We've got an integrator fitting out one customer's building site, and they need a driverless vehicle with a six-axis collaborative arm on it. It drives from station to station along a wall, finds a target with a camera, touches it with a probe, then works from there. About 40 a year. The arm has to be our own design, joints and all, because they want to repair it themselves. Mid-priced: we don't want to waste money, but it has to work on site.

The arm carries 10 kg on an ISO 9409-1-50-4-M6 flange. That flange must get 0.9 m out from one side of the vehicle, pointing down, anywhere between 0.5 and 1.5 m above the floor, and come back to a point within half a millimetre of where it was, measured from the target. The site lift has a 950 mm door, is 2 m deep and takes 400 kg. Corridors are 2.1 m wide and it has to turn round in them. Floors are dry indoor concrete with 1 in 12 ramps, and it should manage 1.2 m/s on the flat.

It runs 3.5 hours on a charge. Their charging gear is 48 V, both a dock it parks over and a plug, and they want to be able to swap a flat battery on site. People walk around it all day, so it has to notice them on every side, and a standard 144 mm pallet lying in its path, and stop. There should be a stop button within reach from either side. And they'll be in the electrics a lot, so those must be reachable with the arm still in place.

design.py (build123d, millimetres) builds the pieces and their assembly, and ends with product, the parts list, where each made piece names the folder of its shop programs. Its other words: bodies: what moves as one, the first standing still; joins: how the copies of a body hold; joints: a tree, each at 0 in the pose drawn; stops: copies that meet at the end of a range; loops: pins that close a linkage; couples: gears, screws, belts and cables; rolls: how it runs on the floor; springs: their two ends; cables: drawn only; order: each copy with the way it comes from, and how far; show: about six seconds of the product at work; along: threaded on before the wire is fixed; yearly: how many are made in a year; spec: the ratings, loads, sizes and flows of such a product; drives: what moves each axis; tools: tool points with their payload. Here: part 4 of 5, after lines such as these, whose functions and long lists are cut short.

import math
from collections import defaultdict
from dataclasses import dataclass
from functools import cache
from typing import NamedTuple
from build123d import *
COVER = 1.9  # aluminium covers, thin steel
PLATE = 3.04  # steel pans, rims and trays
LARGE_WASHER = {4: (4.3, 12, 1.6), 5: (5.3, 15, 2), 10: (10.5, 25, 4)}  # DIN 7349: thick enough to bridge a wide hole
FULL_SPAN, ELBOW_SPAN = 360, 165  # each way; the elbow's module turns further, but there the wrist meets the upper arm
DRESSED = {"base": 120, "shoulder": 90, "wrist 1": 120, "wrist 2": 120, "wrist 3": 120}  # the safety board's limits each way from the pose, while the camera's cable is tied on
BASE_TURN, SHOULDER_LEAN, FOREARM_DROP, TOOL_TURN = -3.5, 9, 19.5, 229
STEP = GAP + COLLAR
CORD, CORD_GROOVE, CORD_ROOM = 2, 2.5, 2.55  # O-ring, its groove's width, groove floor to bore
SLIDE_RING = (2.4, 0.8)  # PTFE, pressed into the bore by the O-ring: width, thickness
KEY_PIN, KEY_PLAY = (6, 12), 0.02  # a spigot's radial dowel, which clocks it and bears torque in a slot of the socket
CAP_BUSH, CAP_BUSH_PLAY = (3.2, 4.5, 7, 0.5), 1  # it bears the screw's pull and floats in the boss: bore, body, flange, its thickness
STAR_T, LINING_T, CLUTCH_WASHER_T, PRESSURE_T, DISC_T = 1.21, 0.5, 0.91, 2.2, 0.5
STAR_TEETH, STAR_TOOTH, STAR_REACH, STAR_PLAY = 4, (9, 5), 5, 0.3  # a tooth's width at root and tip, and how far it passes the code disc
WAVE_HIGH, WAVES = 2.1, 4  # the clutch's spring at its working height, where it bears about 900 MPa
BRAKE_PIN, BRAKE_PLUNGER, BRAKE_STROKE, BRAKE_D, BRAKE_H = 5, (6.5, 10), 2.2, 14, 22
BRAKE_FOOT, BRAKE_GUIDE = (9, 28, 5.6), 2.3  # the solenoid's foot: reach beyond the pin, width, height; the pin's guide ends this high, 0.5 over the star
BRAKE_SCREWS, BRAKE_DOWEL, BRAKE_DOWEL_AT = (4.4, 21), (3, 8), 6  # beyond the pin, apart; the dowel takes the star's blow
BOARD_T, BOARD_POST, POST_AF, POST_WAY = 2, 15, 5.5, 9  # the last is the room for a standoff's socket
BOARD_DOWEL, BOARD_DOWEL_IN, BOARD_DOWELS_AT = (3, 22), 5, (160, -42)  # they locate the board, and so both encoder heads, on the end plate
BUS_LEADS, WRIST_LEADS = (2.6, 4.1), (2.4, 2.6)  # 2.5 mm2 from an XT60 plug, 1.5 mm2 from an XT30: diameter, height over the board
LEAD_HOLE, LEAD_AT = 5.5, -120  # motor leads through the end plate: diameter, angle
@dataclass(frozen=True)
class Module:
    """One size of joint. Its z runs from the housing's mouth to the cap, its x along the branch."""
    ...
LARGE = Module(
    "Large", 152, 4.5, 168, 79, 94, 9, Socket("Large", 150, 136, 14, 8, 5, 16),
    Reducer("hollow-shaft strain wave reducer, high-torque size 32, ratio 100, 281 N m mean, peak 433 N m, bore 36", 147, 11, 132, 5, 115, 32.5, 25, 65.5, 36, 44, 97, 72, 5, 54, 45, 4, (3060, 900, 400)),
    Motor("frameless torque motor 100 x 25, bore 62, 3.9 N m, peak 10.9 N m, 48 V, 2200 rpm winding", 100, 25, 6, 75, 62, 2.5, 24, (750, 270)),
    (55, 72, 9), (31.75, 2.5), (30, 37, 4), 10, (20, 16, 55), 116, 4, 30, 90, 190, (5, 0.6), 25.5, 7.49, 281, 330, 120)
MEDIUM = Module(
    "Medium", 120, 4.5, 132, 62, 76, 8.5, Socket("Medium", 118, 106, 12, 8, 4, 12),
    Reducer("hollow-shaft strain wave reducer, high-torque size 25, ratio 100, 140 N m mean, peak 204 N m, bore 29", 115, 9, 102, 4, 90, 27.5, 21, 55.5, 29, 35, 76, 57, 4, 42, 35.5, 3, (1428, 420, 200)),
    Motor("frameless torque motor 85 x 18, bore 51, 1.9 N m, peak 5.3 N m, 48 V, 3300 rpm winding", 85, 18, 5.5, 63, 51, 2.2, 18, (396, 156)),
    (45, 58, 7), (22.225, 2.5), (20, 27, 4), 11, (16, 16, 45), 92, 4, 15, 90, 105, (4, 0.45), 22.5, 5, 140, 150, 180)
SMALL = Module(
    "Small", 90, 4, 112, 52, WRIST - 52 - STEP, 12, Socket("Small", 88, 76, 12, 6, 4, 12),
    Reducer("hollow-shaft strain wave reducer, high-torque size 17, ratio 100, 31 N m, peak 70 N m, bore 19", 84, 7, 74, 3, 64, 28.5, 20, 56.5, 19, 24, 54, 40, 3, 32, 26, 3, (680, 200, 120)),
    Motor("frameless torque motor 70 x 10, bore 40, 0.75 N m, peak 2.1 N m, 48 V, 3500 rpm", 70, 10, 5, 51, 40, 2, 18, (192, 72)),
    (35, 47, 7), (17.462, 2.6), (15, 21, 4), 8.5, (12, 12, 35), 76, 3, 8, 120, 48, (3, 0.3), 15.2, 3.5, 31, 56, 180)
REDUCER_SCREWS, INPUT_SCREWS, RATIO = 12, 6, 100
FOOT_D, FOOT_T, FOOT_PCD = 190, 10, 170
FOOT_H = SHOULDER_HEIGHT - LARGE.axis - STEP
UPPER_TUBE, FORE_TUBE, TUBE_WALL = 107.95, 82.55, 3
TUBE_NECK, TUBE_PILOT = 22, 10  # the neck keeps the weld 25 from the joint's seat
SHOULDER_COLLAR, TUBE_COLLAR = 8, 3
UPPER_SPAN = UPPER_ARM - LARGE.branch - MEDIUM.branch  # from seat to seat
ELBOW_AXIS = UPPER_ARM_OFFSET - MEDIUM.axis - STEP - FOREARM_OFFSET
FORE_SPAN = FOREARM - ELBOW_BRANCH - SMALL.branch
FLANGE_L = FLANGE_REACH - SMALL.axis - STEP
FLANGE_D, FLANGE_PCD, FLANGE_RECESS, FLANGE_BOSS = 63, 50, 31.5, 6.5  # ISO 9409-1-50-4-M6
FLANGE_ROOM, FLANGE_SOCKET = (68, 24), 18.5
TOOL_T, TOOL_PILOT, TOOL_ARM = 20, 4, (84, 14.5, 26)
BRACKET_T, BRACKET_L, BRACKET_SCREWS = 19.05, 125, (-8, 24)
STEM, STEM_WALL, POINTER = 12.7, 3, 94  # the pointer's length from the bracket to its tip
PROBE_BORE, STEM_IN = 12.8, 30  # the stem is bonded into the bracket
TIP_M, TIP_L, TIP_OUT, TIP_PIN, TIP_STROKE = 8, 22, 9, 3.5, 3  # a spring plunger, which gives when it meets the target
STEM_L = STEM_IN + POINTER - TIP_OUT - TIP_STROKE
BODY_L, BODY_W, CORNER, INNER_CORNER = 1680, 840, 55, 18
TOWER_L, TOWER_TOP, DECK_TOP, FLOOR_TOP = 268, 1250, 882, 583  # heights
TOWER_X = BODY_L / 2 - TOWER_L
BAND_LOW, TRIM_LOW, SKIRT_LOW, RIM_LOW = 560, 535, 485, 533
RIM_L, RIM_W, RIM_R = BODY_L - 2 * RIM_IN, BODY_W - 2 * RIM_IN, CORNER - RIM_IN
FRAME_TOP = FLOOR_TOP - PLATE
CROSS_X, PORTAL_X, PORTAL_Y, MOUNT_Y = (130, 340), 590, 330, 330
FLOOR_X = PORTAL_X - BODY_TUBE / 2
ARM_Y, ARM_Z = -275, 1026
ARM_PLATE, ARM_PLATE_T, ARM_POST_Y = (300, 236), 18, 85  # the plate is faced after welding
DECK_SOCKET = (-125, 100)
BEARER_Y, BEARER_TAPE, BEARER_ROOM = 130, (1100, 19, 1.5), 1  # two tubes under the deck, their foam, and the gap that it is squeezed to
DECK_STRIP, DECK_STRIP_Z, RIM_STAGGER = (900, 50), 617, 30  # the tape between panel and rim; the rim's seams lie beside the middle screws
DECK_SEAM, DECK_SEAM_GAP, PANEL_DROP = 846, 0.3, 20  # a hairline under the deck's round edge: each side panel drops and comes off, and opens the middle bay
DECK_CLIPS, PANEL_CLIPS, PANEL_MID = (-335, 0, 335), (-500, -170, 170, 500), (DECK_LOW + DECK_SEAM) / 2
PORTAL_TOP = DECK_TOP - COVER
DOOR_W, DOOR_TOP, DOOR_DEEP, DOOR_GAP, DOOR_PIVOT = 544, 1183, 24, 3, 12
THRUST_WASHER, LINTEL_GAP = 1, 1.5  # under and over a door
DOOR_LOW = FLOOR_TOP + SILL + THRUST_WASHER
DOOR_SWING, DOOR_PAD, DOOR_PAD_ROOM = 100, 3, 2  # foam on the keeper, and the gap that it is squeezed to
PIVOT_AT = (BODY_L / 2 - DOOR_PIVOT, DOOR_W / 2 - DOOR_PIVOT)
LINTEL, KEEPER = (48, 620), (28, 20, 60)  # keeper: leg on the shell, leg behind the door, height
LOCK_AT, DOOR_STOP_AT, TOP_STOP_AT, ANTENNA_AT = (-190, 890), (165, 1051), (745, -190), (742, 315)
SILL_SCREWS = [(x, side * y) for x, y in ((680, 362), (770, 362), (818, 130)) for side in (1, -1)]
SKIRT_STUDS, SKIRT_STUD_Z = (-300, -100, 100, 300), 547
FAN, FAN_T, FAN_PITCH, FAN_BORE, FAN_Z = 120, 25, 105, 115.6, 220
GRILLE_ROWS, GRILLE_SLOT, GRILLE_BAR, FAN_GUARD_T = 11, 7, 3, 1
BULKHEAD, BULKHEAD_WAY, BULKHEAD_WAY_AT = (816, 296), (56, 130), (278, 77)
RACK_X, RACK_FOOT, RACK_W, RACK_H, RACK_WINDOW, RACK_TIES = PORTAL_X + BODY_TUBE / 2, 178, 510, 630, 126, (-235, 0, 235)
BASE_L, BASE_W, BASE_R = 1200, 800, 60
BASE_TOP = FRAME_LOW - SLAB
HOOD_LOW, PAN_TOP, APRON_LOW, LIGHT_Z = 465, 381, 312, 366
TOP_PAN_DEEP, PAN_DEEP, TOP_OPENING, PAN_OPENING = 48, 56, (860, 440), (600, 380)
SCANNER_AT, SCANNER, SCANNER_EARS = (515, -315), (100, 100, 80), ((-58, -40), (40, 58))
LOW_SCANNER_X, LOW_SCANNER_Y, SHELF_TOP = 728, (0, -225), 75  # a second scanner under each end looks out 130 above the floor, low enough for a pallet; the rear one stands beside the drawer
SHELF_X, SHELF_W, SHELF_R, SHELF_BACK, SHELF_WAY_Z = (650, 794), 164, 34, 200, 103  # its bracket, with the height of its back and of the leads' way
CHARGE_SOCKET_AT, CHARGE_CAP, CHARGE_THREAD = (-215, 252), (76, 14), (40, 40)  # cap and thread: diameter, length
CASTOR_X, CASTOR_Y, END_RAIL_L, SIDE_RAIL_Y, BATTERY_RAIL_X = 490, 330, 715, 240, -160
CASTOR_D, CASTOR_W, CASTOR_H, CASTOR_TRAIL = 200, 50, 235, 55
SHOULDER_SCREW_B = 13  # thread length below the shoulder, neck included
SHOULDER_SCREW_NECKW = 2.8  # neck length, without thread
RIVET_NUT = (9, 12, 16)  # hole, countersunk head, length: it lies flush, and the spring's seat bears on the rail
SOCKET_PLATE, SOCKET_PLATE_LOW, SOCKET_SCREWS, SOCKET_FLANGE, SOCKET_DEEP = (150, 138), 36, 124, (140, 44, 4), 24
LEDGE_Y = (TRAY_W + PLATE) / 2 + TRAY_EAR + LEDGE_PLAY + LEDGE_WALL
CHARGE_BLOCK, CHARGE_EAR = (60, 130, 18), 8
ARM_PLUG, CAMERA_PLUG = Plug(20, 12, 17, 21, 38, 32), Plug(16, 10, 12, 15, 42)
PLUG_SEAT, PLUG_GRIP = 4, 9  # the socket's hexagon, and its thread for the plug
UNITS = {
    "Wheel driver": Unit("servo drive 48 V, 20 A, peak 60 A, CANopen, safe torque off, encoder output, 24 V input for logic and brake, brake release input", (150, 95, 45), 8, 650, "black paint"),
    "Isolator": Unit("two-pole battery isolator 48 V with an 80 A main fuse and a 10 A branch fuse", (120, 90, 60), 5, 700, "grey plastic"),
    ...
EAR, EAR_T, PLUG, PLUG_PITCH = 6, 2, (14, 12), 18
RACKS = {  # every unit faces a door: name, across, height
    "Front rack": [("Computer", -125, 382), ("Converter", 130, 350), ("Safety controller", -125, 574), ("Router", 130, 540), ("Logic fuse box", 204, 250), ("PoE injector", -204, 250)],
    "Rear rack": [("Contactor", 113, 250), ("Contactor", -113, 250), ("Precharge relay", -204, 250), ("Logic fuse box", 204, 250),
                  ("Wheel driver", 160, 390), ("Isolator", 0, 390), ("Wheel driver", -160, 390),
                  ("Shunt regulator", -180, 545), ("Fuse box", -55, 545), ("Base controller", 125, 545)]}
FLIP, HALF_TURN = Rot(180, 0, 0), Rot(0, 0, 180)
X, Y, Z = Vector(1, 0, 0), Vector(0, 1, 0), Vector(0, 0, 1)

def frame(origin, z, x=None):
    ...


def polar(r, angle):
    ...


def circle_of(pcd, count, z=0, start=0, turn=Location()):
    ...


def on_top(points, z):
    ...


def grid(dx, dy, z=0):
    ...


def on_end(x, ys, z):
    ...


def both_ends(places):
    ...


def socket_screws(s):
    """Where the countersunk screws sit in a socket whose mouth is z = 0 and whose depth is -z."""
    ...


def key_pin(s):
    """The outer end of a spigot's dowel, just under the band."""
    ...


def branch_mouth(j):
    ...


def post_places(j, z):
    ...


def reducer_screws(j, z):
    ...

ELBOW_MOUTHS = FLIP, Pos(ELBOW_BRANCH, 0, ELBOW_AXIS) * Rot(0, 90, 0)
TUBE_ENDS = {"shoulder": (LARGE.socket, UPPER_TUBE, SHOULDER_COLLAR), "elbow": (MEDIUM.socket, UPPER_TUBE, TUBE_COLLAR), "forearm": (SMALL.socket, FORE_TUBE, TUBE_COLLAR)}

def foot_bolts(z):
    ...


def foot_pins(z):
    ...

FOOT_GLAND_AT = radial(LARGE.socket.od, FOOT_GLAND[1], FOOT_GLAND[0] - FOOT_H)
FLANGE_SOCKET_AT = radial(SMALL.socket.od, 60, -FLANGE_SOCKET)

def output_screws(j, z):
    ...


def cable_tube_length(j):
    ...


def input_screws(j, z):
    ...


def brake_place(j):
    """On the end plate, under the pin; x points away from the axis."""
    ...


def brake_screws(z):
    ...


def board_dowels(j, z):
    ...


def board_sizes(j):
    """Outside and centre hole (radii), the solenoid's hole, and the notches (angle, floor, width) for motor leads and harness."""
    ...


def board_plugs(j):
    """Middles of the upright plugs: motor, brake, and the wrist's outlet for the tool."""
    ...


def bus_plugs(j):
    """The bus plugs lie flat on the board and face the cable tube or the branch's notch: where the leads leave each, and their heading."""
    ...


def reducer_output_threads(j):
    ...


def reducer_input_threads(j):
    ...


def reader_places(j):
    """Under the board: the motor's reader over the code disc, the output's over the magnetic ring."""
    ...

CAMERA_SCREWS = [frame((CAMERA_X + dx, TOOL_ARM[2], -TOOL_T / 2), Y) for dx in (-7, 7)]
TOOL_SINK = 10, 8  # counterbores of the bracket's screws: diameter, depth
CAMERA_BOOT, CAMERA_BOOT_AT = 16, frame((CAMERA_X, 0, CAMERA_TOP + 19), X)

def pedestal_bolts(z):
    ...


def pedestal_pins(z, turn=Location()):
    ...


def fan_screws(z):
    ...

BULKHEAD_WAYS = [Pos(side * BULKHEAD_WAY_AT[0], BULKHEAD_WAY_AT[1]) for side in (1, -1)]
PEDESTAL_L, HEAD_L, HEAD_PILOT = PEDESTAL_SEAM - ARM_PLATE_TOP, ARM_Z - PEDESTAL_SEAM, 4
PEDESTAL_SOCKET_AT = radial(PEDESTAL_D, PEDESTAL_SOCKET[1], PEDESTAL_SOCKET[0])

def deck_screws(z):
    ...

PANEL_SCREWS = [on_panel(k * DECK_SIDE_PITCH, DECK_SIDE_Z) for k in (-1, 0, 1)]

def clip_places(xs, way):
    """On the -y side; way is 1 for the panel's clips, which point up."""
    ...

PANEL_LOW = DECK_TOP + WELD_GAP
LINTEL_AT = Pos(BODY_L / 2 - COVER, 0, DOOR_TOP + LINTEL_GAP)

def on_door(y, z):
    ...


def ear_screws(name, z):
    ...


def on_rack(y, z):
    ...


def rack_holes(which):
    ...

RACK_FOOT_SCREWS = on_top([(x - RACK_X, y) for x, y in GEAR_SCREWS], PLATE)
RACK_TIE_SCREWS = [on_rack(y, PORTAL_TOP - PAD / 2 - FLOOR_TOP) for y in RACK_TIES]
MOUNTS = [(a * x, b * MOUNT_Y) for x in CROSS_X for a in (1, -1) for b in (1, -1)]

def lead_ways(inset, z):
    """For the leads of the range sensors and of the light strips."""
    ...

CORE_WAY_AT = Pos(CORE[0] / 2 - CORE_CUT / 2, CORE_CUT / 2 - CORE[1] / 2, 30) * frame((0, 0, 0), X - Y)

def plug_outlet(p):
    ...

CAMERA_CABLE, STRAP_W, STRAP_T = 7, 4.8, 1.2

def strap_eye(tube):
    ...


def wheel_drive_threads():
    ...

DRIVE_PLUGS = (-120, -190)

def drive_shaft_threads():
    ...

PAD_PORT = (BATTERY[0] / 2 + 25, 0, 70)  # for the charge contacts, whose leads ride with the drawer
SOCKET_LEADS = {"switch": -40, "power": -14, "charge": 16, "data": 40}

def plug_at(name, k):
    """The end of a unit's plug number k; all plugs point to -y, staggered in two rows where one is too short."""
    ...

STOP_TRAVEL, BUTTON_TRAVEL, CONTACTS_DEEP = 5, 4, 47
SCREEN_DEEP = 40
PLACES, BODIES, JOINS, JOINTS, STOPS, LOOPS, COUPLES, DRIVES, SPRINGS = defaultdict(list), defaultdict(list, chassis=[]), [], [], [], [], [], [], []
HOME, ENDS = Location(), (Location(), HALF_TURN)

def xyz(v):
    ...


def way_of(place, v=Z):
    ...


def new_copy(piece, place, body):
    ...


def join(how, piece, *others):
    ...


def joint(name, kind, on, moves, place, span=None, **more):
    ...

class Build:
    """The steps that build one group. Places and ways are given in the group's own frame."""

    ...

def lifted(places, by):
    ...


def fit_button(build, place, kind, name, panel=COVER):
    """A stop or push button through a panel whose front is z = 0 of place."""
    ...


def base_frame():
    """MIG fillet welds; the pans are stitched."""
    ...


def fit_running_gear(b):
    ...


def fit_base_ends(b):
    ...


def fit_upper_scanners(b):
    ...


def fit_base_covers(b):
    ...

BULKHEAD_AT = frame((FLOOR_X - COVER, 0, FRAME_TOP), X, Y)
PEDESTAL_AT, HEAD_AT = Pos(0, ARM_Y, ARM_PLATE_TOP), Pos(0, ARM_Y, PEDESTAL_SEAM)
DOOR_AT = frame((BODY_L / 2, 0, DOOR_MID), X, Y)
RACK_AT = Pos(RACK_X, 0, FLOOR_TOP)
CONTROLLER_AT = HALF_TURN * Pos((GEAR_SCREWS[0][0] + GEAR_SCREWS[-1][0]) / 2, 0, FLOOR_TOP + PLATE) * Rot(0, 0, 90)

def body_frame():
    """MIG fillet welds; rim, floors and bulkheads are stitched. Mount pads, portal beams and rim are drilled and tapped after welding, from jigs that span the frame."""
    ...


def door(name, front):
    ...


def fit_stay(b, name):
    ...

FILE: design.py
def tower(name, front):
    """TIG welded and ground flush before it is painted; then the door is hung."""
    b, body = Build(HOME if front else HALF_TURN), Build(HOME if front else HALF_TURN)
    shell = body.put("Tower shell", Pos(0, 0, FLOOR_TOP))
    join("weld", shell, body.put("Sill", Pos(0, 0, FLOOR_TOP), -Z))
    join("weld", shell, body.put("Lintel", LINTEL_AT, Z, 80))
    jamb = Pos(BODY_L / 2, -DOOR_W / 2 - DOOR_GAP, LOCK_AT[1] - KEEPER[2] / 2)
    keeper = body.put("Keeper", jamb, -X, 300)
    panel = body.put("Vent panel", frame((TOWER_X, 0, PANEL_LOW), X, Y), -X)
    join("weld", shell, keeper, panel)
    join("weld", body.put("Front lid" if front else "Rear lid", Pos(0, 0, TOWER_TOP - COVER)), shell, panel)
    b.group(f"{name} tower weldment", body)
    fit_button(b, Pos(*TOP_STOP_AT, TOWER_TOP), "Stop", f"{name} stop button")
    if front:
        b.put("Antenna", Pos(*ANTENNA_AT, TOWER_TOP), Z, 20)
        b.put("Thin nut M12", Pos(*ANTENNA_AT, TOWER_TOP - COVER) * FLIP, -Z, 20)
    pad = b.put("Door pad", jamb * Pos(-DOOR_DEEP - DOOR_PAD_ROOM, 1), X, 40)
    join("glue", keeper, pad)
    group, leaf = door(name, front)
    b.group(f"{name} door", group, X, 80)
    b.put("Thrust washer", Pos(*PIVOT_AT, DOOR_LOW - THRUST_WASHER), X, 30)
    for place in (Pos(*PIVOT_AT, DOOR_LOW - THRUST_WASHER), Pos(*PIVOT_AT, DOOR_TOP + LINTEL_GAP) * FLIP):
        b.tucked("Pivot screw", place, 15, -100 * X)
    fit_stay(b, name)
    b.put("Latch cam", DOOR_AT * on_door(*LOCK_AT), -X, 60, f"{name} latch")
    STOPS.append({"joint": f"{name} door", "at": 0, "between": [leaf, pad]})
    return b


def fit_body(b):
    carrier = Build()
    carrier.group("body frame", body_frame())
    join("press", "Arm plate-1", *carrier.each("Dowel 8x20", [PEDESTAL_AT * p for p in pedestal_pins(-11)], Z, 20))
    join("press", carrier.put("Pedestal column", PEDESTAL_AT), carrier.put("Dowel 8x20", HEAD_AT * pedestal_pins(-11)[0], Z, 20))
    join("press", carrier.put("Pedestal head", HEAD_AT), *carrier.each("Dowel 8x20", [HEAD_AT * p for p in foot_pins(HEAD_L - 11)], Z, 20))
    carrier.screws("Cap screw M10x140", [PEDESTAL_AT * p for p in pedestal_bolts(-ARM_PLATE_T)], 145)
    for end, name in zip(ENDS, ("front fan", "rear fan")):
        fan = end * BULKHEAD_AT * Pos(0, FAN_Z, COVER)
        carrier.unit({"Fan frame": "chassis", "Fan rotor": name}, fan, way_of(fan), 30)
        carrier.put("Fan guard", fan * Pos(0, 0, FAN_T), way_of(fan), 30)
        carrier.screws("Cap screw M4x30", [end * BULKHEAD_AT * p for p in fan_screws(COVER + FAN_T + FAN_GUARD_T)], 35)
        carrier.screws("Oblong grommet", [end * BULKHEAD_AT * p for p in BULKHEAD_WAYS], 60)
        join("glue", carrier.put("Cable duct", end * Pos(0, BULKHEAD_WAY_AT[0], FRAME_TOP)), *[f"Body cross tube-{k + 1}" for k in range(2 * len(CROSS_X))])
        joint(name, "hinge", "chassis", name, fan)
    b.group("carrier", carrier)
    b.washed("Hexagon bolt M10x20", 10, [p * FLIP for p in on_top(MOUNTS, BASE_TOP - PLATE)], 25)
    fit_base_covers(b)
    fit_base_ends(b)
    for end, (which, units) in zip(ENDS, RACKS.items()):
        plate = Build(end * RACK_AT)
        plate.nutted(which, HOME, rack_holes(which))
        for name, y, z in units:
            plate.put(name, on_rack(y, z), X)
            plate.screws("Cap screw M4x8", [on_rack(y, z) * p for p in ear_screws(name, EAR_T)], 12)
        b.group(which.lower(), plate, way_of(end, X), 240)
        b.washed("Cap screw M5x12", 5, [plate.home * p for p in RACK_TIE_SCREWS], 14)
    b.washed("Cap screw M5x12", 5, [RACK_AT * p for p in RACK_FOOT_SCREWS], 14)
    b.put("Arm controller", CONTROLLER_AT, -X, 220)
    b.screws("Cap screw M5x10", [CONTROLLER_AT * p for p in ear_screws("Arm controller", EAR_T)], 14)
    for k, end in enumerate(ENDS, 1):
        join("glue", b.put("Bearer tape", end * Pos(0, BEARER_Y, PORTAL_TOP - BEARER_ROOM), Z, 20), f"Deck bearer-{k}")
        join("glue", b.put("Deck strip", end * frame((0, -RIM_W / 2, DECK_STRIP_Z), -Y, X), way_of(end, -Y), 20), "Rim-1", "Rim-2")
    deck = Build()
    top = deck.put("Deck", Pos(0, 0, DECK_TOP))
    join("weld", top, *deck.each("Deck clip", both_ends(clip_places(DECK_CLIPS, -1)), -Z))  # spot welds
    deck.put("Arm socket", Pos(*DECK_SOCKET, DECK_TOP), Z, 15)
    deck.put("Arm socket nut", Pos(*DECK_SOCKET, DECK_TOP - COVER) * FLIP, -Z, 15)
    b.group("deck", deck, Z, 200)
    b.washed("Button screw M4x10", 4, deck_screws(DECK_TOP), 14)
    b.screws("Camera socket", [HEAD_AT * PEDESTAL_SOCKET_AT], 15)
    for k, (end, name) in enumerate(zip(ENDS, ("front", "rear")), 1):
        b.group(f"{name} tower", tower(name, k == 1), Z, 600)
        b.washed("Cap screw M5x12", 5, [end * p * FLIP for p in on_top(SILL_SCREWS, FRAME_TOP)], 14)
        skirt, studs = Build(end), [p * FLIP for p in on_end(RIM_L / 2 + COVER, SKIRT_STUDS, SKIRT_STUD_Z)]
        join("press", skirt.put("Skirt", Pos(0, 0, SKIRT_LOW)), *skirt.each("Stud M5x12", studs, X, 20))
        b.group(f"{name} skirt", skirt, way_of(end, X), 220)
        b.screws("Nut M5", [end * p for p in lifted(studs, COVER + PLATE)], 15)
    for end in ENDS:
        join("glue", b.put("Side trim", end * frame((0, -RIM_W / 2, TRIM_LOW), -Y, X), way_of(end, -Y), 20), "Rim-1", "Rim-2")  # on double-sided tape


def fit_deck_panels(b):
    """They go on last and come off first, with towers and arm in place."""
    for k, end in enumerate(ENDS, 1):
        panel, place = Build(end), frame((0, COVER - BODY_W / 2, PANEL_MID), -Y, X)
        join("weld", panel.put("Deck panel", place), *panel.each("Deck clip", clip_places(PANEL_CLIPS, 1), Y, 20))  # spot welds
        b.group(f"deck panel {k}", panel, path=(-PANEL_DROP * Z, way_of(end, -40 * Y)))
        b.screws("Button screw M4x8", [end * place * p for p in PANEL_SCREWS], 12)


# ---------------------------------------------------------------- arm
class Axis6(NamedTuple):
    """One axis of the arm: its module's place, the mouth that takes its output, and the links of housing and output."""

    name: str
    j: Module
    home: Location
    mouth: Location
    link: str
    output: str
    pose: float


def arm_axes():
    def over(mouth, turn):  # the module stands on its output
        return mouth * Pos(0, 0, STEP) * Rot(0, 0, turn)

    def under(home, turn):  # the next link hangs on the module's output
        return home * Rot(0, 0, turn) * Pos(0, 0, -STEP)

    def by_branch(j, mouth):
        return mouth * branch_mouth(j).inverse()

    bend = 90 - SHOULDER_LEAN + FOREARM_DROP
    foot = Pos(0, ARM_Y, ARM_Z + FOOT_H)
    j1 = over(foot, BASE_TURN)
    j2 = over(j1 * branch_mouth(LARGE), 180 + SHOULDER_LEAN)
    j3 = by_branch(MEDIUM, j2 * branch_mouth(LARGE) * Pos(0, 0, UPPER_SPAN) * FLIP)
    j4 = by_branch(SMALL, under(j3, bend - 180) * FLIP * ELBOW_MOUTHS[1] * Pos(0, 0, FORE_SPAN) * FLIP)
    j5 = by_branch(SMALL, under(j4, FOREARM_DROP - 180))
    j6 = by_branch(SMALL, under(j5, -90))
    return [Axis6("base", LARGE, j1, foot, "shoulder", "chassis", BASE_TURN),
            Axis6("shoulder", LARGE, j2, j1 * branch_mouth(LARGE), "upper arm", "shoulder", SHOULDER_LEAN),
            Axis6("elbow", MEDIUM, j3, under(j3, bend - 180), "upper arm", "forearm", bend),
            Axis6("wrist 1", SMALL, j4, under(j4, FOREARM_DROP - 180), "forearm", "wrist 1", FOREARM_DROP),
            Axis6("wrist 2", SMALL, j5, under(j5, -90), "wrist 1", "wrist 2", 0),
            Axis6("wrist 3", SMALL, j6, under(j6, TOOL_TURN - 90 - BASE_TURN), "wrist 2", "tool", 0)]


def fit_key_pin(b, s, mouth):
    return b.screws("Dowel 6x12", [mouth * key_pin(s) * Pos(0, 0, -KEY_PIN[1])], 15)[0]


def joint_module(a, inner, span):
    """Builds one joint. inner says whether its output is on the link nearer the base."""
    j, size, r = a.j, a.j.name, a.j.reducer
    b, spin, star, pin = Build(a.home, a.link), f"{a.name} rotor", f"{a.name} brake star", f"{a.name} brake"
    shaft, flange, board = Build(a.home, spin), Build(a.mouth * Pos(0, 0, STEP), a.output), Build(a.home, a.link)
    out = a.home.inverse() * flange.home

    case = b.put(f"{size} housing")
    coils = b.put(f"{size} stator", Pos(0, 0, j.stator), Z, j.length)
    join("glue", case, coils)
    gear = b.step([new_copy(f"{size} reducer case", a.home, a.link), new_copy(f"{size} reducer output", flange.home, a.output), new_copy(f"{size} wave generator", a.home, spin)], -Z, r.length + 5)
    b.screws(f"Cap screw M{r.m}x{j.screws[0]}", reducer_screws(j, j.seat - r.flange), j.screws[0] + 15)

    hub = shaft.put(f"{size} rotor shaft")
    magnets = shaft.put(f"{size} rotor", Pos(0, 0, j.stator))
    rings = shaft.unit({f"{size} bearing inner ring": spin, f"{size} bearing outer ring": a.link}, Pos(0, 0, j.race), Z, 20)
    steady = shaft.unit({f"{size} tube bearing outer ring": spin, f"{size} tube bearing inner ring": a.output}, Pos(0, 0, j.steady_seat), Z, 20)
    join("glue", hub, magnets)
    join("press", hub, rings[0], steady[0])
    b.group(spin, shaft, Z, j.length)
    shield = Build(a.home, a.link)
    plate = shield.put(f"{size} end plate")
    join("press", plate, shield.put("Dowel 3x8", brake_place(j) * Pos(BRAKE_DOWEL_AT, 0, -BRAKE_DOWEL[1] / 2), Z, 10), *shield.each("Dowel 3x22", board_dowels(j, j.plate - BOARD_DOWEL_IN), Z, 10))
    b.group(f"{a.name} end plate", shield, Z, 90)
    join("glue", plate, b.put("Lead bush", Pos(*polar(j.lead_r, LEAD_AT), j.plate), Z, 70))
    b.screws("Standoff M3x15", post_places(j, j.plate), 70)
    b.put(f"{size} clutch washer", Pos(0, 0, j.stub), Z, 80, spin)
    b.put(f"{size} wave spring", Pos(0, 0, j.stub + CLUTCH_WASHER_T), Z, 80, spin)
    washer, lined = b.put(f"{size} clutch washer", Pos(0, 0, j.stub + CLUTCH_WASHER_T + WAVE_HIGH), Z, 80, spin), Build(a.home, star)
    wheel = lined.put(f"{size} brake star", Pos(0, 0, j.star))
    linings = [lined.put(f"{size} brake lining", Pos(0, 0, z), way, 10) for z, way in ((j.star - LINING_T, -Z), (j.star + STAR_T, Z))]
    join("glue", wheel, *linings)
    b.group(star, lined, Z, 80)
    encoder = Build(a.home, spin)
    join("glue", encoder.put(f"{size} pressure plate", Pos(0, 0, j.shaft_end)), encoder.put(f"{size} code disc", Pos(0, 0, j.disc), Z, 10))
    b.group(f"{a.name} code wheel", encoder, Z, 80)
    b.screws(f"Cap screw M{r.in_m}x{j.screws[2]}", input_screws(j, j.disc + DISC_T), 80, spin)
    brake = b.unit({f"{size} solenoid": a.link, "Brake pin": pin}, brake_place(j), Z, 80)
    b.screws("Cap screw M3x12", [brake_place(j) * p for p in brake_screws(BRAKE_FOOT[2])], 70)

    spigot, tube = flange.put(f"{size} output flange"), flange.put(f"{size} cable tube", HOME, Z, 20)
    join("press", spigot, tube, fit_key_pin(flange, j.socket, Pos(0, 0, -STEP)))
    for piece in ("O-ring", "slide ring"):
        flange.wrap(f"{size} {piece}", Pos(0, 0, 1 + CORD_GROOVE / 2), "opened")
    b.group(f"{a.name} output", flange, -Z, cable_tube_length(j) + 10)
    b.screws(f"Cap screw M{r.out_m}x{j.screws[1]}", [out * p for p in output_screws(j, -STEP - j.web)], 30, a.output)
    join("press", b.put(f"{size} encoder ring", out * Pos(0, 0, j.ring), Z, 70, a.output), tube)

    card = board.put(f"{size} driver board", Pos(0, 0, j.board))
    join("solder", card, *[board.put(piece, place, -Z, 15) for piece, place in zip(("Motor encoder reader", "Output encoder reader"), reader_places(j))])
    b.group(f"{a.name} board", board, Z, 70)
    b.screws(f"Upper standoff M3x{j.cap_post}", post_places(j, j.board + BOARD_T), 60)
    join("glue", case, b.put(f"{size} cap seal", HOME, Z, 60))
    b.put(f"{size} cap", HOME, Z, 60)
    b.screws("Cap bush", post_places(j, j.cap_seat), 25)
    b.screws("Cap screw M3x8", post_places(j, j.cap_seat + CAP_BUSH[3]), 25)

    parent, child = (a.output, a.link) if inner else (a.link, a.output)
    limits = {"safety_limits": [-DRESSED[a.name], DRESSED[a.name]]} if a.name in DRESSED else {}
    joint(a.name, "hinge", parent, child, a.home, [-span - a.pose, span - a.pose], **limits)
    joint(spin, "hinge", a.link, spin, a.home)
    joint(star, "hinge", spin, star, a.home, holds_by=[washer, linings[0]])
    joint(pin, "slide", a.link, pin, a.home * brake_place(j) * FLIP, [0, BRAKE_STROKE])
    COUPLES.append({"follows": spin, "drive": a.name, "ratio": RATIO if inner else -RATIO, "between": [gear[2], gear[1]], "unit": True})
    DRIVES.append({"joint": a.name, "by": [coils, magnets], "rated": j.rated, "peak": j.peak, "speed": j.speed, "brake": True})
    DRIVES.append({"joint": pin, "by": brake, "rated": 3, "peak": 4, "speed": 100})  # held in at 1.3 W, pulled at 32 W; its spring has 1.5 N
    return b


def close_socket(b, s, mouth, body, band=None):
    """The ring of radial screws, and the band that hides it."""
    b.screws(f"Countersunk screw M{s.m}x{s.length}", [mouth * p * Pos(0, 0, -0.3) for p in socket_screws(s)], s.length + 4, body)
    b.wrap(band or f"{s.name} band", mouth * Pos(0, 0, -s.depth), "opened", body)


def link_tube(mouth, body, tube, span, collar, ends):
    """TIG butt welded at both necks and dressed flush; then both spigots and seats are milled true to each other."""
    b, far = Build(mouth, body), Pos(0, 0, span) * FLIP
    first, middle, last = b.put(f"{ends[0].title()} tube end"), b.put(tube, Pos(0, 0, collar + TUBE_NECK)), b.put(f"{ends[1].title()} tube end", far)
    join("weld", middle, first, last)
    for copy, which, place in zip((first, last), ends, (HOME, far)):
        join("press", copy, fit_key_pin(b, TUBE_ENDS[which][0], place))
    return b


def tool():
    b, z = Build(TOOL_AT, "tool"), -TOOL_T - BRACKET_L
    b.put("Tool plate")
    bracket = b.put("Probe bracket", Pos(0, BRACKET_T / 2, -TOOL_T) * Rot(90, 0, 0), -Z)
    b.screws("Cap screw M5x20", [Pos(x, 0, -TOOL_SINK[1]) for x in BRACKET_SCREWS], 35)
    b.put("Camera", HOME, -Y)
    b.screws("Cap screw M3x16", CAMERA_SCREWS, 20)
    pointer, nose = Build(TOOL_AT, "tool"), Pos(0, 0, z - POINTER + TIP_STROKE) * FLIP
    stem = pointer.put("Probe stem", Pos(0, 0, z + STEM_IN - STEM_L))
    pointer.unit({"Probe tip body": "tool", "Probe tip pin": "probe tip"}, nose, -Z, TIP_L)
    b.group("pointer", pointer, -Z, 2 * STEM_IN)
    join("glue", stem, bracket)
    joint("probe tip", "slide", "tool", "probe tip", TOOL_AT * nose * FLIP, [0, TIP_STROKE])
    return b


def fit_arm(b):
    base, shoulder, elbow, *wrists = AXES
    foot = Build(base.mouth)
    foot.put("Foot")
    foot.screws("Gland", [FOOT_GLAND_AT], 15)
    b.group("foot", foot, Z, 20)
    b.screws("Cap screw M8x25", [base.mouth * p for p in foot_bolts(FOOT_T - FOOT_H)], 45)
    for a in (base, shoulder):
        b.group(f"{a.name} joint", joint_module(a, True, FULL_SPAN), way_of(a.mouth), 30)
        close_socket(b, a.j.socket, a.mouth, a.output, "Foot band" if a is base else None)
    b.group("upper arm tube", link_tube(UPPER_MOUTH, "upper arm", "Upper arm tube", UPPER_SPAN, SHOULDER_COLLAR, ("shoulder", "elbow")), way_of(UPPER_MOUTH), 30)
    close_socket(b, LARGE.socket, UPPER_MOUTH, "upper arm")
    for a in (elbow, *wrists):
        branch = a.home * branch_mouth(a.j)
        b.group(f"{a.name} joint", joint_module(a, False, ELBOW_SPAN if a is elbow else FULL_SPAN), -way_of(branch), 30)
        close_socket(b, a.j.socket, branch, a.link)
        if a is elbow:
            b.put("Elbow casting", a.mouth * FLIP, -way_of(a.mouth), 30, "forearm")
            close_socket(b, MEDIUM.socket, a.mouth, "forearm")
            b.group("forearm tube", link_tube(FORE_MOUTH, "forearm", "Forearm tube", FORE_SPAN, TUBE_COLLAR, ("forearm", "forearm")), way_of(FORE_MOUTH), 30)
            close_socket(b, SMALL.socket, FORE_MOUTH, "forearm")
    flange = Build(wrists[2].mouth, "tool")
    join("press", flange.put("Tool flange"), *flange.each("Dowel 6x14", circle_of(FLANGE_PCD, 1, -FLANGE_L - 8, 180), -Z, 15))
    flange.screws("Tool socket", [FLANGE_SOCKET_AT], 15)
    b.group("tool flange", flange, -Z, 30)
    close_socket(b, SMALL.socket, flange.home, "tool", "Flange band")
    b.group("tool", tool(), -Z, 20)
    for hole in circle_of(FLANGE_PCD, 4, -TOOL_T, 45, FLIP):
        b.tucked("Cap screw M6x30", TOOL_AT * hole, 35, way_of(TOOL_AT, hole.position.Y * 4 * Y), "tool")
    for lead in ("Arm", "Camera"):
        b.screws(f"{lead} plug", PLACES[f"{lead} socket"], 15)
    for piece, tube, body, places in (("Upper arm strap", "Upper arm tube-1", "upper arm", UPPER_STRAPS), ("Forearm strap", "Forearm tube-1", "forearm", FORE_STRAPS)):
        join("tie", tube, *[b.wrap(piece, place, "tied", body) for place in places])


CASTORS, WHEELS, AXLES, AXES = grid(2 * CASTOR_X, 2 * CASTOR_Y, CASTOR_H), [], {}, arm_axes()
SHELVES = [end * Pos(0, y) for end, y in zip(ENDS, LOW_SCANNER_Y)]
UPPER_MOUTH = AXES[1].home * branch_mouth(LARGE)
FORE_MOUTH = AXES[2].mouth * FLIP * ELBOW_MOUTHS[1]
TOOL_AT = AXES[5].mouth * Pos(0, 0, -FLANGE_L)
UPPER_STRAPS = [UPPER_MOUTH * Pos(0, 0, z) * Rot(0, 0, -90) for z in (60, 410)]
FORE_STRAPS = [FORE_MOUTH * Pos(0, 0, z) * Rot(0, 0, 100) for z in (30, 250)]

ROBOT = Build()
ROBOT.group("base frame", base_frame())
fit_running_gear(ROBOT)
fit_upper_scanners(ROBOT)
fit_body(ROBOT)
fit_arm(ROBOT)
fit_deck_panels(ROBOT)

# ================================================================ cables
CABLES = []
POWER, SIGNAL, SAFETY = "orange plastic", "grey plastic", "yellow plastic"
BUS_PITCH, BUS_PLUG, CAN_LEAD, SLACK = 2.8, 11, 2, 140  # the arm's loose leads: their spacing, their plug's length, the CAN pair, and how far their loop hangs below the base joint
MAIN_CORE, CHARGE_CORE = 10, 8  # single cores of 25 and 16 mm2
LOOM_X, WAY_Y, LANE_PITCH = RACK_X + 110, BULKHEAD_WAY_AT[0], 13


def lanes(side, heights):
    return [(side * (WAY_Y + k * LANE_PITCH), FRAME_TOP + z) for z in heights for k in (-1, 0, 1)]


DUCT_LANES = {side: lanes(side, (22, 34)) for side in (1, -1)}  # from tower to tower
UPPER_LANES = {(end, side): lanes(side, range(54, 130, 15)) for end in (1, -1) for side in (1, -1)}  # from a tower to the base or the arm


def run(body, place, *points):
    return [(body, (place * Pos(*p)).position) for p in points]


def fixed(*points):
    return run("chassis", HOME, *points)


def cable(d, finish, points, hanging=()):
    """Laid in straight runs with round corners; through the points in hanging it sweeps in one curve."""
    points = [p for p, q in zip(points, [*points[1:], None]) if q is None or (p[1] - q[1]).length > 0.5]
    through = [[points[0][0], xyz(points[0][1]), xyz((points[1][1] - points[0][1]).normalized())]]
    shares = [0.95, *[0.48] * (len(points) - 3), 0.95]  # of each run, what one corner may take
    for (_, a), (body, b), (_, c), before, after in zip(points, points[1:], points[2:], shares, shares[1:]):
        come, go = (b - a).normalized(), (c - b).normalized()
        reach = min(4 * d, before * (b - a).length, after * (c - b).length)
        ends = [(b, (come + go).normalized())] if (body, b) in hanging or come.dot(go) > 0.99 else [(b - reach * come, come), (b + reach * go, go)]
        through += [[body, xyz(at), xyz(way)] for at, way in ends]
    through.append([points[-1][0], xyz(points[-1][1]), xyz((points[-1][1] - points[-2][1]).normalized())])
    CABLES.append({"d": d, "finish": finish, "through": through})


def plug(name, k, copy=0, reach=40):
    return run("chassis", PLACES[name][copy] * plug_at(name, k), (0, 0, 0), (0, 0, reach))


def end_of(lead):
    return math.copysign(1, lead[-1][1].X)


def to_loom(lead):
    x, y, z = lead[-1][1]
    return lead + fixed((end_of(lead) * (LOOM_X + 8 * (len(CABLES) % 6)), y, z))


def racked(name, k, copy=0):
    """From a plug on a rack forward into the loom."""
    return to_loom(plug(name, k, copy))


def from_controller(k):
    """Its plugs face the door; the lead rises over it into the loom."""
    lead = plug("Arm controller", k, reach=26)
    x, y, z = lead[-1][1]
    return to_loom(lead + fixed((x, y, z + 142)))


def beside(lead, y, z):
    """The lead, carried on to y and z in the plane x where it ends."""
    return lead + fixed((lead[-1][1].X, y, z))


def out_of_tower(lead, lane):
    """Sideways out of the loom, down beside the rack, and through the bulkhead."""
    y, z = lane
    return beside(beside(lead, y, lead[-1][1].Z), y, z) + fixed((end_of(lead) * (FLOOR_X - 30), y, z))


def across(a, side, b):
    lane = DUCT_LANES[side].pop(0)
    return out_of_tower(a, lane) + out_of_tower(b, lane)[::-1]


def to_base(lead, other):
    """Out of the tower, inward, along on top of the cross tubes, and down to the other lead."""
    (x, y, _), end = other[-1][1], end_of(lead)
    free = UPPER_LANES[end, math.copysign(1, y)]
    lane_y, z = free.pop(0)
    turn = end * (400 + 7 * len(free))
    return out_of_tower(lead, (lane_y, z))[:-1] + fixed((turn, lane_y, z), (turn, y, z), (turn - end * 40, y, FRAME_TOP + 12), (x, y, FRAME_TOP + 12)) + other[::-1]


def link(a, b):
    return beside(a, b[-1][1].Y, b[-1][1].Z) + b[-2::-1]


def sag(a, b):
    """Between two plugs of one rack, in a loop below them."""
    low = min(a[-1][1].Z, b[-1][1].Z) - 45
    return beside(beside(a, a[-1][1].Y, low), b[-1][1].Y, low) + beside(b, b[-1][1].Y, low)[::-1]


def contacts(name, copy, body="chassis"):
    return run(body, PLACES[name][copy], (0, 0, -CONTACTS_DEEP), (0, 0, -CONTACTS_DEEP - 25))


def from_flange(end, hole, k):
    """From behind the apron, under the rails and up through the pan's opening."""
    x, y, z = hole.position
    side, inner, rise = math.copysign(1, y), BASE_W / 2 - 16 - 5 * k, 118 + 5 * k + 22 * (end is HALF_TURN)
    return run("chassis", end, (x, y, z), (x, side * inner, z), (300, side * inner, 355), (40 + 8 * k, side * inner, 312), (40 + 8 * k, side * rise, 312))


def from_door(lead):
    """To the hinge side, and in a loop to the loom."""
    z = lead[-1][1].Z
    return lead + run("front door", HOME, (lead[-1][1].X, PIVOT_AT[1] - 20, z - 30)) + fixed((LOOM_X + 10, PIVOT_AT[1] + 30, z - 130), (LOOM_X + 10, PIVOT_AT[1] - 60, z - 220))


def from_fan(k):
    """Behind the rack to its edge, and into the loom."""
    return to_loom(run("chassis", PLACES["Fan frame"][k], (FAN / 2, 0, FAN_T / 2), (WAY_Y, 0, FAN_T / 2)))


def from_battery(name, y=0, reach=45):
    """Every lead of the chassis ends on the drawer's socket, and stays there when the pack leaves."""
    return run("chassis", PLACES["Battery socket"][0] * Pos(SOCKET_LEADS[name] + y, 0, SOCKET_DEEP), (0, 0, 0), (0, 0, reach))


def from_button(copy, y):
    """Over the wheel, under the side rail and past the spring."""
    x = 10 + 15 * (copy % 2)
    return contacts("Button contacts", copy) + run("chassis", ENDS[copy // 2], (x, -285, 305), (x, -y, 305))


def from_scanner(copy, lane):
    """From an upper scanner through the core wall; from a low one through its bracket, up along its strut and under the end rail."""
    end, aside = ENDS[copy % 2], 8 * lane - 4
    if copy < 2:
        return run("chassis", end * Pos(0, 0, PAN_TOP) * CORE_WAY_AT, (aside, 0, 69), (aside, 0, -50 - 12 * lane))
    x, y, high = SHELF_X[0] - 22, aside - (80, LEDGE_Y + 12)[copy % 2], APRON_LOW - 14
    top = CASTOR_X - 8
    rise = run("chassis", SHELVES[copy % 2], (LOW_SCANNER_X - SCANNER[0] / 2, aside, SHELF_WAY_Z), (x, aside, SHELF_WAY_Z), (x, aside, high + top - x), (top, aside, high))
    return rise + run("chassis", end, (top - 100, y, high), (PAN_OPENING[0] / 2 - 35, y, high))


def power_harness():
    for k, (side, finish) in enumerate(((1, "red plastic"), (-1, "black plastic"))):
        pad = run("chassis", PLACES["Charge contacts"][0], (CHARGE_BLOCK[0] / 2, side * 35, -7), (CHARGE_BLOCK[0] / 2 + 75, side * 35, -7))
        cable(CHARGE_CORE, finish, pad + run("chassis", PLACES["Battery"][0] * Pos(*PAD_PORT), (50, side * 10, 0), (0, side * 10, 0)))
        cable(MAIN_CORE, finish, to_base(racked("Isolator", k), from_battery("power", side * 8)))
    for inlet, x, side in zip(PLACES["Charge socket"], (-72, 150), (-1, 1)):
        lead, port = run("chassis", inlet, (0, 0, -CHARGE_THREAD[1]), (0, 0, -CHARGE_THREAD[1] - 45)), from_battery("charge", side * 5, 35)
        cable(9, POWER, lead + fixed((x, lead[-1][1].Y, 275), (x, side * 150, 275)) + port[::-1])
    cable(MAIN_CORE, "red plastic", link(racked("Isolator", 2), racked("Contactor", 4)))
    cable(MAIN_CORE, "red plastic", racked("Contactor", 0) + racked("Contactor", 4, 1)[::-1])
    cable(MAIN_CORE, "red plastic", link(racked("Contactor", 0, 1), racked("Fuse box", 0)))
    cable(MAIN_CORE, "black plastic", link(racked("Isolator", 3), racked("Fuse box", 5)))
    for k, terminal in ((0, 1), (2, 3)):
        cable(4, "red plastic", link(racked("Precharge relay", k), racked("Contactor", terminal, 1)))
    cable(9, POWER, link(racked("Fuse box", 3), from_controller(0)))
    cable(7, POWER, sag(racked("Fuse box", 4), racked("Shunt regulator", 0)))
    cable(7, POWER, across(racked("Isolator", 4), 1, racked("Converter", 0)))
    for k, name in enumerate(("right", "left")):
        cable(9, POWER, link(racked("Fuse box", 1 + k), racked("Wheel driver", 0, k)))
        for d, finish, socket, z in ((9, POWER, 1, DRIVE_PLUGS[0]), (6, "green plastic", 2, DRIVE_PLUGS[1])):
            lead = run(f"{name} swing arm", AXLES[name], (0, 60, z), (0, 100, z))
            y = lead[-1][1].Y
            cable(d, finish, to_base(racked("Wheel driver", socket, k), lead + fixed((90, y, 215), (90, y, 330))))


def logic_harness():
    cable(8, POWER, link(racked("Converter", 2), racked("Logic fuse box", 0)))
    cable(8, POWER, across(racked("Converter", 1), 1, racked("Logic fuse box", 0, 1)))
    for k, name in enumerate(("Safety controller", "Computer", "Router", "PoE injector"), 1):
        cable(5, SIGNAL, link(racked("Logic fuse box", k), racked(name, 0)))
    for k, load in enumerate((racked("Base controller", 0), racked("Wheel driver", 6), racked("Wheel driver", 6, 1), from_controller(4)), 1):
        cable(5, SIGNAL, link(racked("Logic fuse box", k, 1), load))
    for k in range(2):
        cable(3, SIGNAL, link(from_fan(k), racked("Logic fuse box", 5, k)))


def signal_harness():
    cable(5, SIGNAL, to_base(racked("Base controller", 11), from_battery("data")))
    cable(4, SIGNAL, from_button(0, 75) + from_battery("switch")[::-1])
    cable(5, SIGNAL, link(racked("Base controller", 2), racked("Wheel driver", 3)))
    cable(5, SIGNAL, sag(racked("Wheel driver", 4), racked("Wheel driver", 3, 1)))
    cable(5, SIGNAL, sag(racked("Computer", 1), racked("Router", 1)))
    cable(5, SIGNAL, across(racked("Computer", 2), 1, racked("Base controller", 1)))
    cable(6, SIGNAL, link(from_door(run("front door", PLACES["Screen"][0], (60, -60, -SCREEN_DEEP), (60, -60, -SCREEN_DEEP - 25))), racked("Computer", 3)))
    cable(3, "black plastic", link(run("chassis", PLACES["Antenna"][0], (0, 0, -12), (0, 0, -80)), racked("Router", 4)))
    cable(5, SIGNAL, across(racked("Router", 3), 1, from_controller(1)))
    cable(5, SIGNAL, link(racked("Router", 9), racked("Safety controller", 15)))
    cable(5, SIGNAL, link(racked("Router", 2), racked("PoE injector", 1)))
    for k in range(len(PLACES["Scanner"])):
        cable(5, SIGNAL, to_base(racked("Router", 5 + k), from_scanner(k, 1)))
    for k, end in enumerate(ENDS):
        for n, hole in enumerate(lead_ways(0, LIGHT_Z)):
            cable(3, SIGNAL, to_base(racked("Base controller", 3 + 4 * k + n), from_flange(end, hole, n)))


def safety_harness():
    cable(4, SAFETY, link(contacts("Stop contacts", 0), racked("Safety controller", 1)))
    cable(4, SAFETY, link(from_door(contacts("Stop contacts", 1, "front door")), racked("Safety controller", 2)))
    cable(4, SAFETY, across(racked("Safety controller", 3), 1, contacts("Stop contacts", 2)))
    cable(5, SAFETY, across(racked("Safety controller", 4), -1, from_controller(3)))
    cable(4, SAFETY, across(racked("Safety controller", 16), 1, racked("Precharge relay", 1)))
    for k in range(len(PLACES["Scanner"])):
        cable(6, SAFETY, to_base(racked("Safety controller", 7 + k), from_scanner(k, 0)))
    for k in range(2):
        cable(4, SAFETY, across(racked("Safety controller", 5 + k), -1, racked("Contactor", 2, k)))
        cable(4, SAFETY, to_base(racked("Safety controller", 11 + k), from_button(2 * k + 1, 85)))  # reset
        cable(6, SAFETY, across(racked("Safety controller", 13 + k), -1, racked("Wheel driver", 5, k)))  # torque off, and the wheel's speed
        cable(4, SAFETY, to_base(racked("Wheel driver", 7, k), from_button(2, 55 + 8 * k)))  # brake release


def bus_leads(j, way):
    """Diameter and height of the power pair: heavy up to the elbow's board, and light behind its fuse."""
    return BUS_LEADS if j is LARGE or (j is MEDIUM and way == "branch") else WRIST_LEADS

def from_board(j, way, side):
    """A power lead (side 1 or -1) or the CAN pair (side 0), from its socket through its plug, which is no piece"""
    (x, y), heading = bus_plugs(j)["power" if side else "CAN", way]
    end = Vector(x, y + side * BUS_PITCH, j.board + BOARD_T + (bus_leads(j, way)[1] if side else CAN_LEAD))
    return end - Vector(polar(BUS_PLUG if side else 1, heading)), end


def down_tube(a, y, z):
    return run(a.link, a.home, (0, y, z), (0, y, a.j.axis)) + run(a.output, a.home, (0, y, -STEP - a.j.web))


def through_tube(a, side):
    """From the driver board, down the cable tube, to the output flange."""
    start = from_board(a.j, "tube", side)
    return run(a.link, a.home, *start) + down_tube(a, side * BUS_PITCH, start[0].Z)


def through_branch(a, side):
    """From the driver board, down its notch and past the stator's sleeve, to the branch's mouth."""
    j, start, y = a.j, from_board(a.j, "branch", side), side * BUS_PITCH
    return run(a.link, a.home, *start, (board_sizes(j)[0] - 3, y, start[0].Z), (j.sleeve_d / 2 + 2, y, j.plate), (j.sleeve_d / 2 + 2, y, j.axis))


def arm_harness():
    base, shoulder, elbow, wrist1, wrist2, wrist3 = AXES
    deck, foot = PLACES["Arm socket"][0], PLACES["Gland"][0]
    cable(7, "light grey plastic", out_of_tower(from_controller(2), UPPER_LANES[-1, 1][-2]) + run("chassis", deck, (0, 0, -125), (0, 0, -ARM_PLUG.thread)))
    outlet, inlet = run("chassis", deck * plug_outlet(ARM_PLUG), (0, 0, 0), (0, 0, 12)), run("chassis", foot, (0, 0, 55), (0, 0, 25), (0, 0, -14))
    loop = run("chassis", deck, (85, -20, 42), (118, -90, 100)) + run("chassis", foot, (12, 4, 130))
    cable(7, "light grey plastic", outlet + loop + inlet, loop + outlet[1:] + inlet[:1])
    for side, finish in ((1, "red plastic"), (-1, "black plastic"), (0, "violet plastic")):
        heavy, light = (BUS_LEADS[0], WRIST_LEADS[0]) if side else (CAN_LEAD, CAN_LEAD)
        stripped = run("chassis", foot, (0, side * BUS_PITCH / 2, -14), (0, side * BUS_PITCH, -32))  # the jacket ends inside the foot
        low = run("chassis", base.home, (0, side * BUS_PITCH, -SLACK))
        cable(heavy, finish, stripped + fixed((*tuple(stripped[1][1])[:2], low[0][1].Z)) + low + through_tube(base, side)[::-1])
        cable(heavy, finish, through_branch(base, side) + through_tube(shoulder, side)[::-1])
        cable(heavy, finish, through_branch(shoulder, side) + through_branch(elbow, side)[::-1])
        cable(light, finish, through_tube(elbow, side) + run("forearm", elbow.mouth * FLIP, (0, side * BUS_PITCH, ELBOW_AXIS)) + through_branch(wrist1, side)[::-1])
        cable(light, finish, through_tube(wrist1, side) + through_branch(wrist2, side)[::-1])
        cable(light, finish, through_tube(wrist2, side) + through_branch(wrist3, side)[::-1])
    outlet, top = board_plugs(SMALL)["tool"], SMALL.board + BOARD_T
    ribbon = run(wrist3.link, wrist3.home, (*outlet, top), (*outlet, top + 12)) + down_tube(wrist3, 0, top + 12)
    cable(1, SIGNAL, ribbon + run("tool", wrist3.mouth, (0, 0, -FLANGE_SOCKET)) + run("tool", PLACES["Tool socket"][0], (0, 0, -9)))
    for a in AXES:
        j, top = a.j, a.j.board + BOARD_T
        plugs, lead, arch, coil = board_plugs(j), Vector(polar(j.lead_r, LEAD_AT)), top + min(j.cap_post + 2, 16), j.plate + BRAKE_FOOT[2] + BRAKE_H - 1.5
        d = 1.6 if j is SMALL else 2.2
        for k, colour in enumerate(("white", "yellow", "blue")):  # one lead a phase
            (x, y, _), pin = lead + Vector(polar(0.6 * d, 120 * k)), (plugs["motor"][0] + (1 - k) * j.motor_pins, plugs["motor"][1])
            cable(d, f"{colour} plastic", run(a.link, a.home, (x, y, j.stator + j.motor.stack + j.motor.winding), (x, y, arch), (*pin, arch), (*pin, top)))
        cable(1.5, "brown plastic", run(a.link, a.home * Rot(0, 0, j.brake_at), (j.pin_r, BRAKE_D / 2, coil)) + run(a.link, a.home, (*plugs["brake"], coil), (*plugs["brake"], top)))


def camera_cable():
    """One lead up the pedestal to its socket; a second outside the arm, with a loop at shoulder, elbow and wrist.

    Its loops are long enough for the joints' safety limits, not for their full turns.
    """
    inside, socket = out_of_tower(racked("PoE injector", 2), UPPER_LANES[1, -1][-2]), PLACES["Camera socket"][0]
    x, y, z = inside[-1][1]
    cable(CAMERA_CABLE, SIGNAL, inside + fixed((30, y, z), (30, y, socket.position.Z)) + run("chassis", socket, (0, 0, -45), (0, 0, -CAMERA_PLUG.thread)))
    pedestal = run("chassis", socket * plug_outlet(CAMERA_PLUG), (0, 0, 0), (0, 0, 15))
    shoulder = fixed((270, -285, 1002), (358, -258, 1090)) + run("upper arm", HOME, (295, -240, 1208), (220, -232, 1270))
    straps = [run(body, place, (strap_eye(tube), 0, -8), (strap_eye(tube), 0, 8)) for body, tube, places in (("upper arm", UPPER_TUBE, UPPER_STRAPS), ("forearm", FORE_TUBE, FORE_STRAPS)) for place in places]
    elbow = run("upper arm", HOME, (150, -292, 1760), (112, -325, 1850)) + run("forearm", HOME, (55, -405, 1850))
    wrist = run("forearm", HOME, (10, -865, 1640), (-66, -930, 1610), (-139, -962, 1530), (-138, -1030, 1450)) + run("tool", HOME, (-60, -1120, 1465))
    camera = run("tool", TOOL_AT * CAMERA_BOOT_AT, (0, 0, CAMERA_BOOT + 6), (0, 0, CAMERA_BOOT))
    cable(CAMERA_CABLE, "black rubber", pedestal + shoulder + straps[0] + straps[1] + elbow + straps[2] + straps[3] + wrist + camera, shoulder + elbow + wrist + camera)


power_harness()
logic_harness()
signal_harness()
safety_harness()
arm_harness()
camera_cable()

# ================================================================ materials and bought parts
SILVER, BLACK, GREY, BLUE = "#a6a7aa paint", "#18181a paint", "#5d6064 paint", "#a9bfd6 paint"
STEEL, SHEET, BAR = "mild steel S235", "aluminium 5052-H32", "aluminium 6061-T6"


def sizes(*pieces):
    return [f"{j.name} {piece}" for piece in pieces for j in (LARGE, MEDIUM, SMALL)]


MADE = [
    (STEEL, BLACK, ["End rail", "Side rail", "Battery rail", "Hanger", "Battery ledge", "Castor post", "Castor pad", "Chassis pan", "Core wall", "Top pan", "Battery tray",
                    "Battery skid", "Battery guard", "Socket plate", "Scanner strut", "Scanner bracket", "Scanner bumper", "Scanner visor", "Deck bearer",
                    "Body rail", "Body cross tube", "Mount pad", "Arm post", "Arm plate", "Ballast", "Tower floor", "Rim", "Portal post", "Portal beam", "Bulkhead"]),
    (SHEET, SILVER, ["Deck", "Deck panel", "Deck clip", "Tower shell", "Front lid", "Rear lid", "Vent panel", "Sill", "Lintel", "Keeper", "Front door", "Rear door", "Skirt", "Side trim", "Hood"]),
    (SHEET, BLACK, ["Fascia", "Apron", "Wheel guard"]),
    (SHEET, "aluminium", [*RACKS, "Door stay", "Screen bezel"]),
    (BAR, "aluminium", ["Swing arm", "Spring seat", "Pedestal column", "Pedestal head", "Foot", "Shoulder tube end", "Elbow tube end", "Forearm tube end", "Upper arm tube", "Forearm tube",
                        "Tool flange", "Tool plate", "Probe bracket", "Probe stem", *sizes("output flange", "end plate", "cable tube")]),
    ("aluminium 7075-T6", "aluminium", sizes("rotor shaft")),
    ("aluminium A356", GREY, [*sizes("housing"), "Elbow casting"]),
    ("ASA", BLUE, sizes("cap")),
    ("rubber", "#4a4c50 rubber", sizes("band")),
    ("steel C45", "blackened steel", [*sizes("brake star"), "Pivot pin"]),
    ("stainless steel 304", "stainless steel", ["Short stay bush", "Long stay bush", *sizes("clutch washer", "pressure plate")]),
    ("spring steel", "blackened steel", ["Wheel spring"]),
    ("FR4", "green", sizes("driver board")),
]
STANDARD = {"Cap screw": "ISO4762", "Button screw": "ISO7380", "Countersunk screw": "ISO10642", "Hexagon bolt": "ISO4017", "Nut": "ISO4032", "Lock nut": "ISO7040", "Dowel": "ISO2338", "Stud": "STUD", "Clinch nut": "CLINCH"}


def thread(male, d, pitch, start, end):
    return {"male": male, "d": d, "pitch": pitch, "from": [0, 0, start], "to": [0, 0, end]}


def threads(holes):
    return [{"male": False, "d": h.d, "pitch": h.pitch, "from": xyz(h.place.position), "to": xyz((h.place * Pos(0, 0, -h.depth)).position)} for h in holes]


def bought(name, material, finish, grams, screwed=()):
    return {"bought": name, "material": material, "finish": finish, "grams": grams, **({"threads": list(screwed)} if screwed else {})}


def standoff(length, stud):
    return bought(f"hexagon standoff M3 x {length}, female and male {stud} long", "brass", "nickel", round(0.2 * length, 1), [thread(True, 3, 0.5, 0, -stud), thread(False, 3, 0.5, length, length - 6)])


def module_parts(j):
    r, m, (bore, od, width) = j.reducer, j.motor, j.bearing
    bearing = f"deep groove ball bearing {bore} x {od} x {width}, sealed"
    steady = "thin-section ball bearing {} x {} x {}, shielded".format(*j.steady)
    parts = {"reducer case": bought(r.name, "steel", "blackened steel", r.grams[0]),
             "reducer output": bought(r.name, "steel", "steel", r.grams[1], threads(reducer_output_threads(j))),
             "wave generator": bought(r.name, "steel", "steel", r.grams[2], threads(reducer_input_threads(j))),
             "stator": bought(m.name, "steel", "copper", m.grams[0]),
             "rotor": bought(m.name, "steel", "nickel", m.grams[1]),
             "bearing inner ring": bought(bearing, "steel", "steel", round(0.07 * bore * width)),
             "bearing outer ring": bought(bearing, "steel", "steel", round(0.07 * od * width)),
             "tube bearing inner ring": bought(steady, "steel", "steel", round(0.1 * j.steady[0], 1)),
             "tube bearing outer ring": bought(steady, "steel", "steel", round(0.12 * j.steady[1], 1)),
             "brake lining": bought(f"dry friction lining {2 * j.clutch_r:g} x {2 * j.stub_r + STAR_PLAY:g} x {LINING_T}, resin-bonded, friction 0.35 on steel", "bakelite", "brown plastic", round(0.015 * j.clutch_r, 1)),
             "slide ring": {**bought(f"PTFE rotary slide ring for a {j.lip:g} bore, {SLIDE_RING[0]} x {SLIDE_RING[1]}", "PTFE", "white plastic", round(0.013 * j.lip, 1)), "flexible": True},
             "code disc": bought(f"reflective optical encoder disc, stainless, {2 * j.disc_r} x {j.disc_bore:g} x {DISC_T}", "steel", "chrome", round(0.15 * j.disc_r)),
             "encoder ring": bought(f"magnetic absolute encoder ring, bore {j.ring_bore} H6", "steel", "dark grey plastic", 8),
             "wave spring": {**bought(f"wave spring for a {2 * j.stub_r:g} shaft, {WAVES} waves, {j.wave[0]} x {j.wave[1]}, {j.clutch} N at {WAVE_HIGH} high", "spring steel", "steel", round(0.025 * bore * math.prod(j.wave), 1)), "flexible": True},
             "cap seal": bought(f"self-adhesive EPDM foam gasket for a {j.od} cap", "foam", "black rubber", round(j.od / 600, 2)),
             "solenoid": bought(BRAKE, "steel", "zinc steel", 28),
             "O-ring": {"bought": f"ORING {j.lip - 2 * CORD_ROOM:.1f}x{CORD}"}}
    return {**{f"{j.name} {piece}": part for piece, part in parts.items()}, f"Upper standoff M3x{j.cap_post}": standoff(j.cap_post, 5.5)}


def panel_device(kind, name, colour):
    return {f"{kind} barrel": bought(name, "PA6", "black plastic", 14, [thread(True, 22, 1.5, -0.5, -13)]), f"{kind} head": bought(name, "PA6", colour, 10),
            f"{kind} nut": bought(name, "PA6", "grey plastic", 4, [thread(False, 22, 1.5, 0, -6)]), f"{kind} contacts": bought(name, "PA6", "grey plastic", 28)}


def connector(lead, p, name, finish, grams):
    end = PLUG_SEAT + PLUG_GRIP
    return {f"{lead} socket": bought(f"panel socket {name}", "brass", "nickel", grams[0], [thread(True, p.panel, 1.5, 0, -p.thread), thread(True, p.coupling, 1, PLUG_SEAT, end)]),
            f"{lead} plug": bought(f"field-wired cable plug {name}", "zinc", finish, grams[1], [thread(False, p.coupling, 1, PLUG_SEAT, end + 2)])}


CHARGE_INLET = "charging socket with cap, two poles, 60 V 25 A, for a 40 hole"
BRAKE = "tubular pull solenoid 14 x 22 on a foot, 72 ohm, 12 V 2 W, 48 V for 0.1 s (4 N at 2.2 stroke), with hardened 5 mm brake pin and 1.5 N spring"
PLUNGER = "spring plunger M8 x 22, pin, socket, steel, 10 to 38 N"
CASTOR = "heavy swivel castor, polyurethane wheel 200 x 50, plate 140 x 110, 300 kg"
WHEEL_DRIVE = "servo gear motor 48 V 750 W, 3000 rpm, planetary 20 to 1, with brake and encoder"
LATCH = "quarter-turn cabinet latch with T handle, detents at both ends, cam 78"
MONITOR = "touch monitor 12 inch for rear mounting, 24 V 12 W"
AXIAL_FAN = "axial fan 120 x 120 x 25, 24 V 3 W, 135 m3/h"
BOUGHT = {
    **module_parts(LARGE), **module_parts(MEDIUM), **module_parts(SMALL),
    **{name: bought(unit.bought, "aluminium", unit.finish, unit.grams) for name, unit in UNITS.items()},
    **panel_device("Stop", "emergency stop button for a 22.3 hole, mushroom head 40, twist release, 2 NC, 24 V", "red plastic"),
    **panel_device("Button", "flush push button for a 22.3 hole, momentary, 1 NO, 24 V", "grey plastic"),
    "Standoff M3x15": standoff(BOARD_POST, 10),
    "Lead bush": bought("insulating bush 5 x 5.5 x 18", "PA6", "white plastic", 0.1),
    "Brake pin": bought(BRAKE, "hardened steel", "steel", 4),
    "Cap bush": bought("flanged compression limiter M3, {} x {} x 3, flange {} x {}".format(*CAP_BUSH), "brass", "nickel", 0.3),
    "Motor encoder reader": bought("reflective optical encoder head, 3.3 V", "PA6", "black plastic", 1),
    "Output encoder reader": bought("magnetic absolute encoder head, 19 bit, 3.3 V", "PA6", "black plastic", 0.5),
    "Castor plate": bought(CASTOR, "zinc steel", "zinc steel", 723),
    "Castor fork": bought(CASTOR, "zinc steel", "dark grey paint", 1078),
    "Castor wheel": bought(CASTOR, "rubber", "dark grey", 1240),
    "Wheel drive": bought(WHEEL_DRIVE, "steel", "black paint", 5600, threads(wheel_drive_threads())),
    "Wheel drive shaft": bought(WHEEL_DRIVE, "steel", "steel", 780, threads(drive_shaft_threads())),
    "Drive wheel": bought("drive wheel 200 x 50, polyurethane on aluminium, bore 25 with keyway, 400 kg", "aluminium", "dark grey", 2500),
    "Wheel washer": bought("shaft end washer 8.4 x 36 x 3", "steel", "zinc steel", 23),
    "Wedge lock washer": bought("wedge lock washer pair M8, 8.7 x 13.5 x 2.5", "steel", "zinc steel", 1.5),
    "Rivet nut M6": bought("blind rivet nut M6, countersunk head, sheet 1.5-4, steel", "zinc steel", "zinc steel", 4, [thread(False, 6, 1, 6.5 - RIVET_NUT[2], -RIVET_NUT[2])]),
    "Shoulder screw": bought("shoulder screw 10 x 40, M8, ISO 7379, 12.9", "alloy steel 12.9", "blackened steel", 38.9, [thread(True, 8, 1.25, -SHOULDER_SCREW_NECKW, -SHOULDER_SCREW_B)]),
    **{f"Large washer M{m}": bought(f"heavy washer DIN 7349 M{m}, {outside} x {thick}, zinc steel", "mild steel", "zinc steel", grams)
       for (m, (_, outside, thick)), grams in zip(LARGE_WASHER.items(), (1.2, 2.4, 12.7))},
    "Pivot washer": bought("large washer ISO 7093, 8.4 x 24 x 2", "steel", "zinc steel", 6),
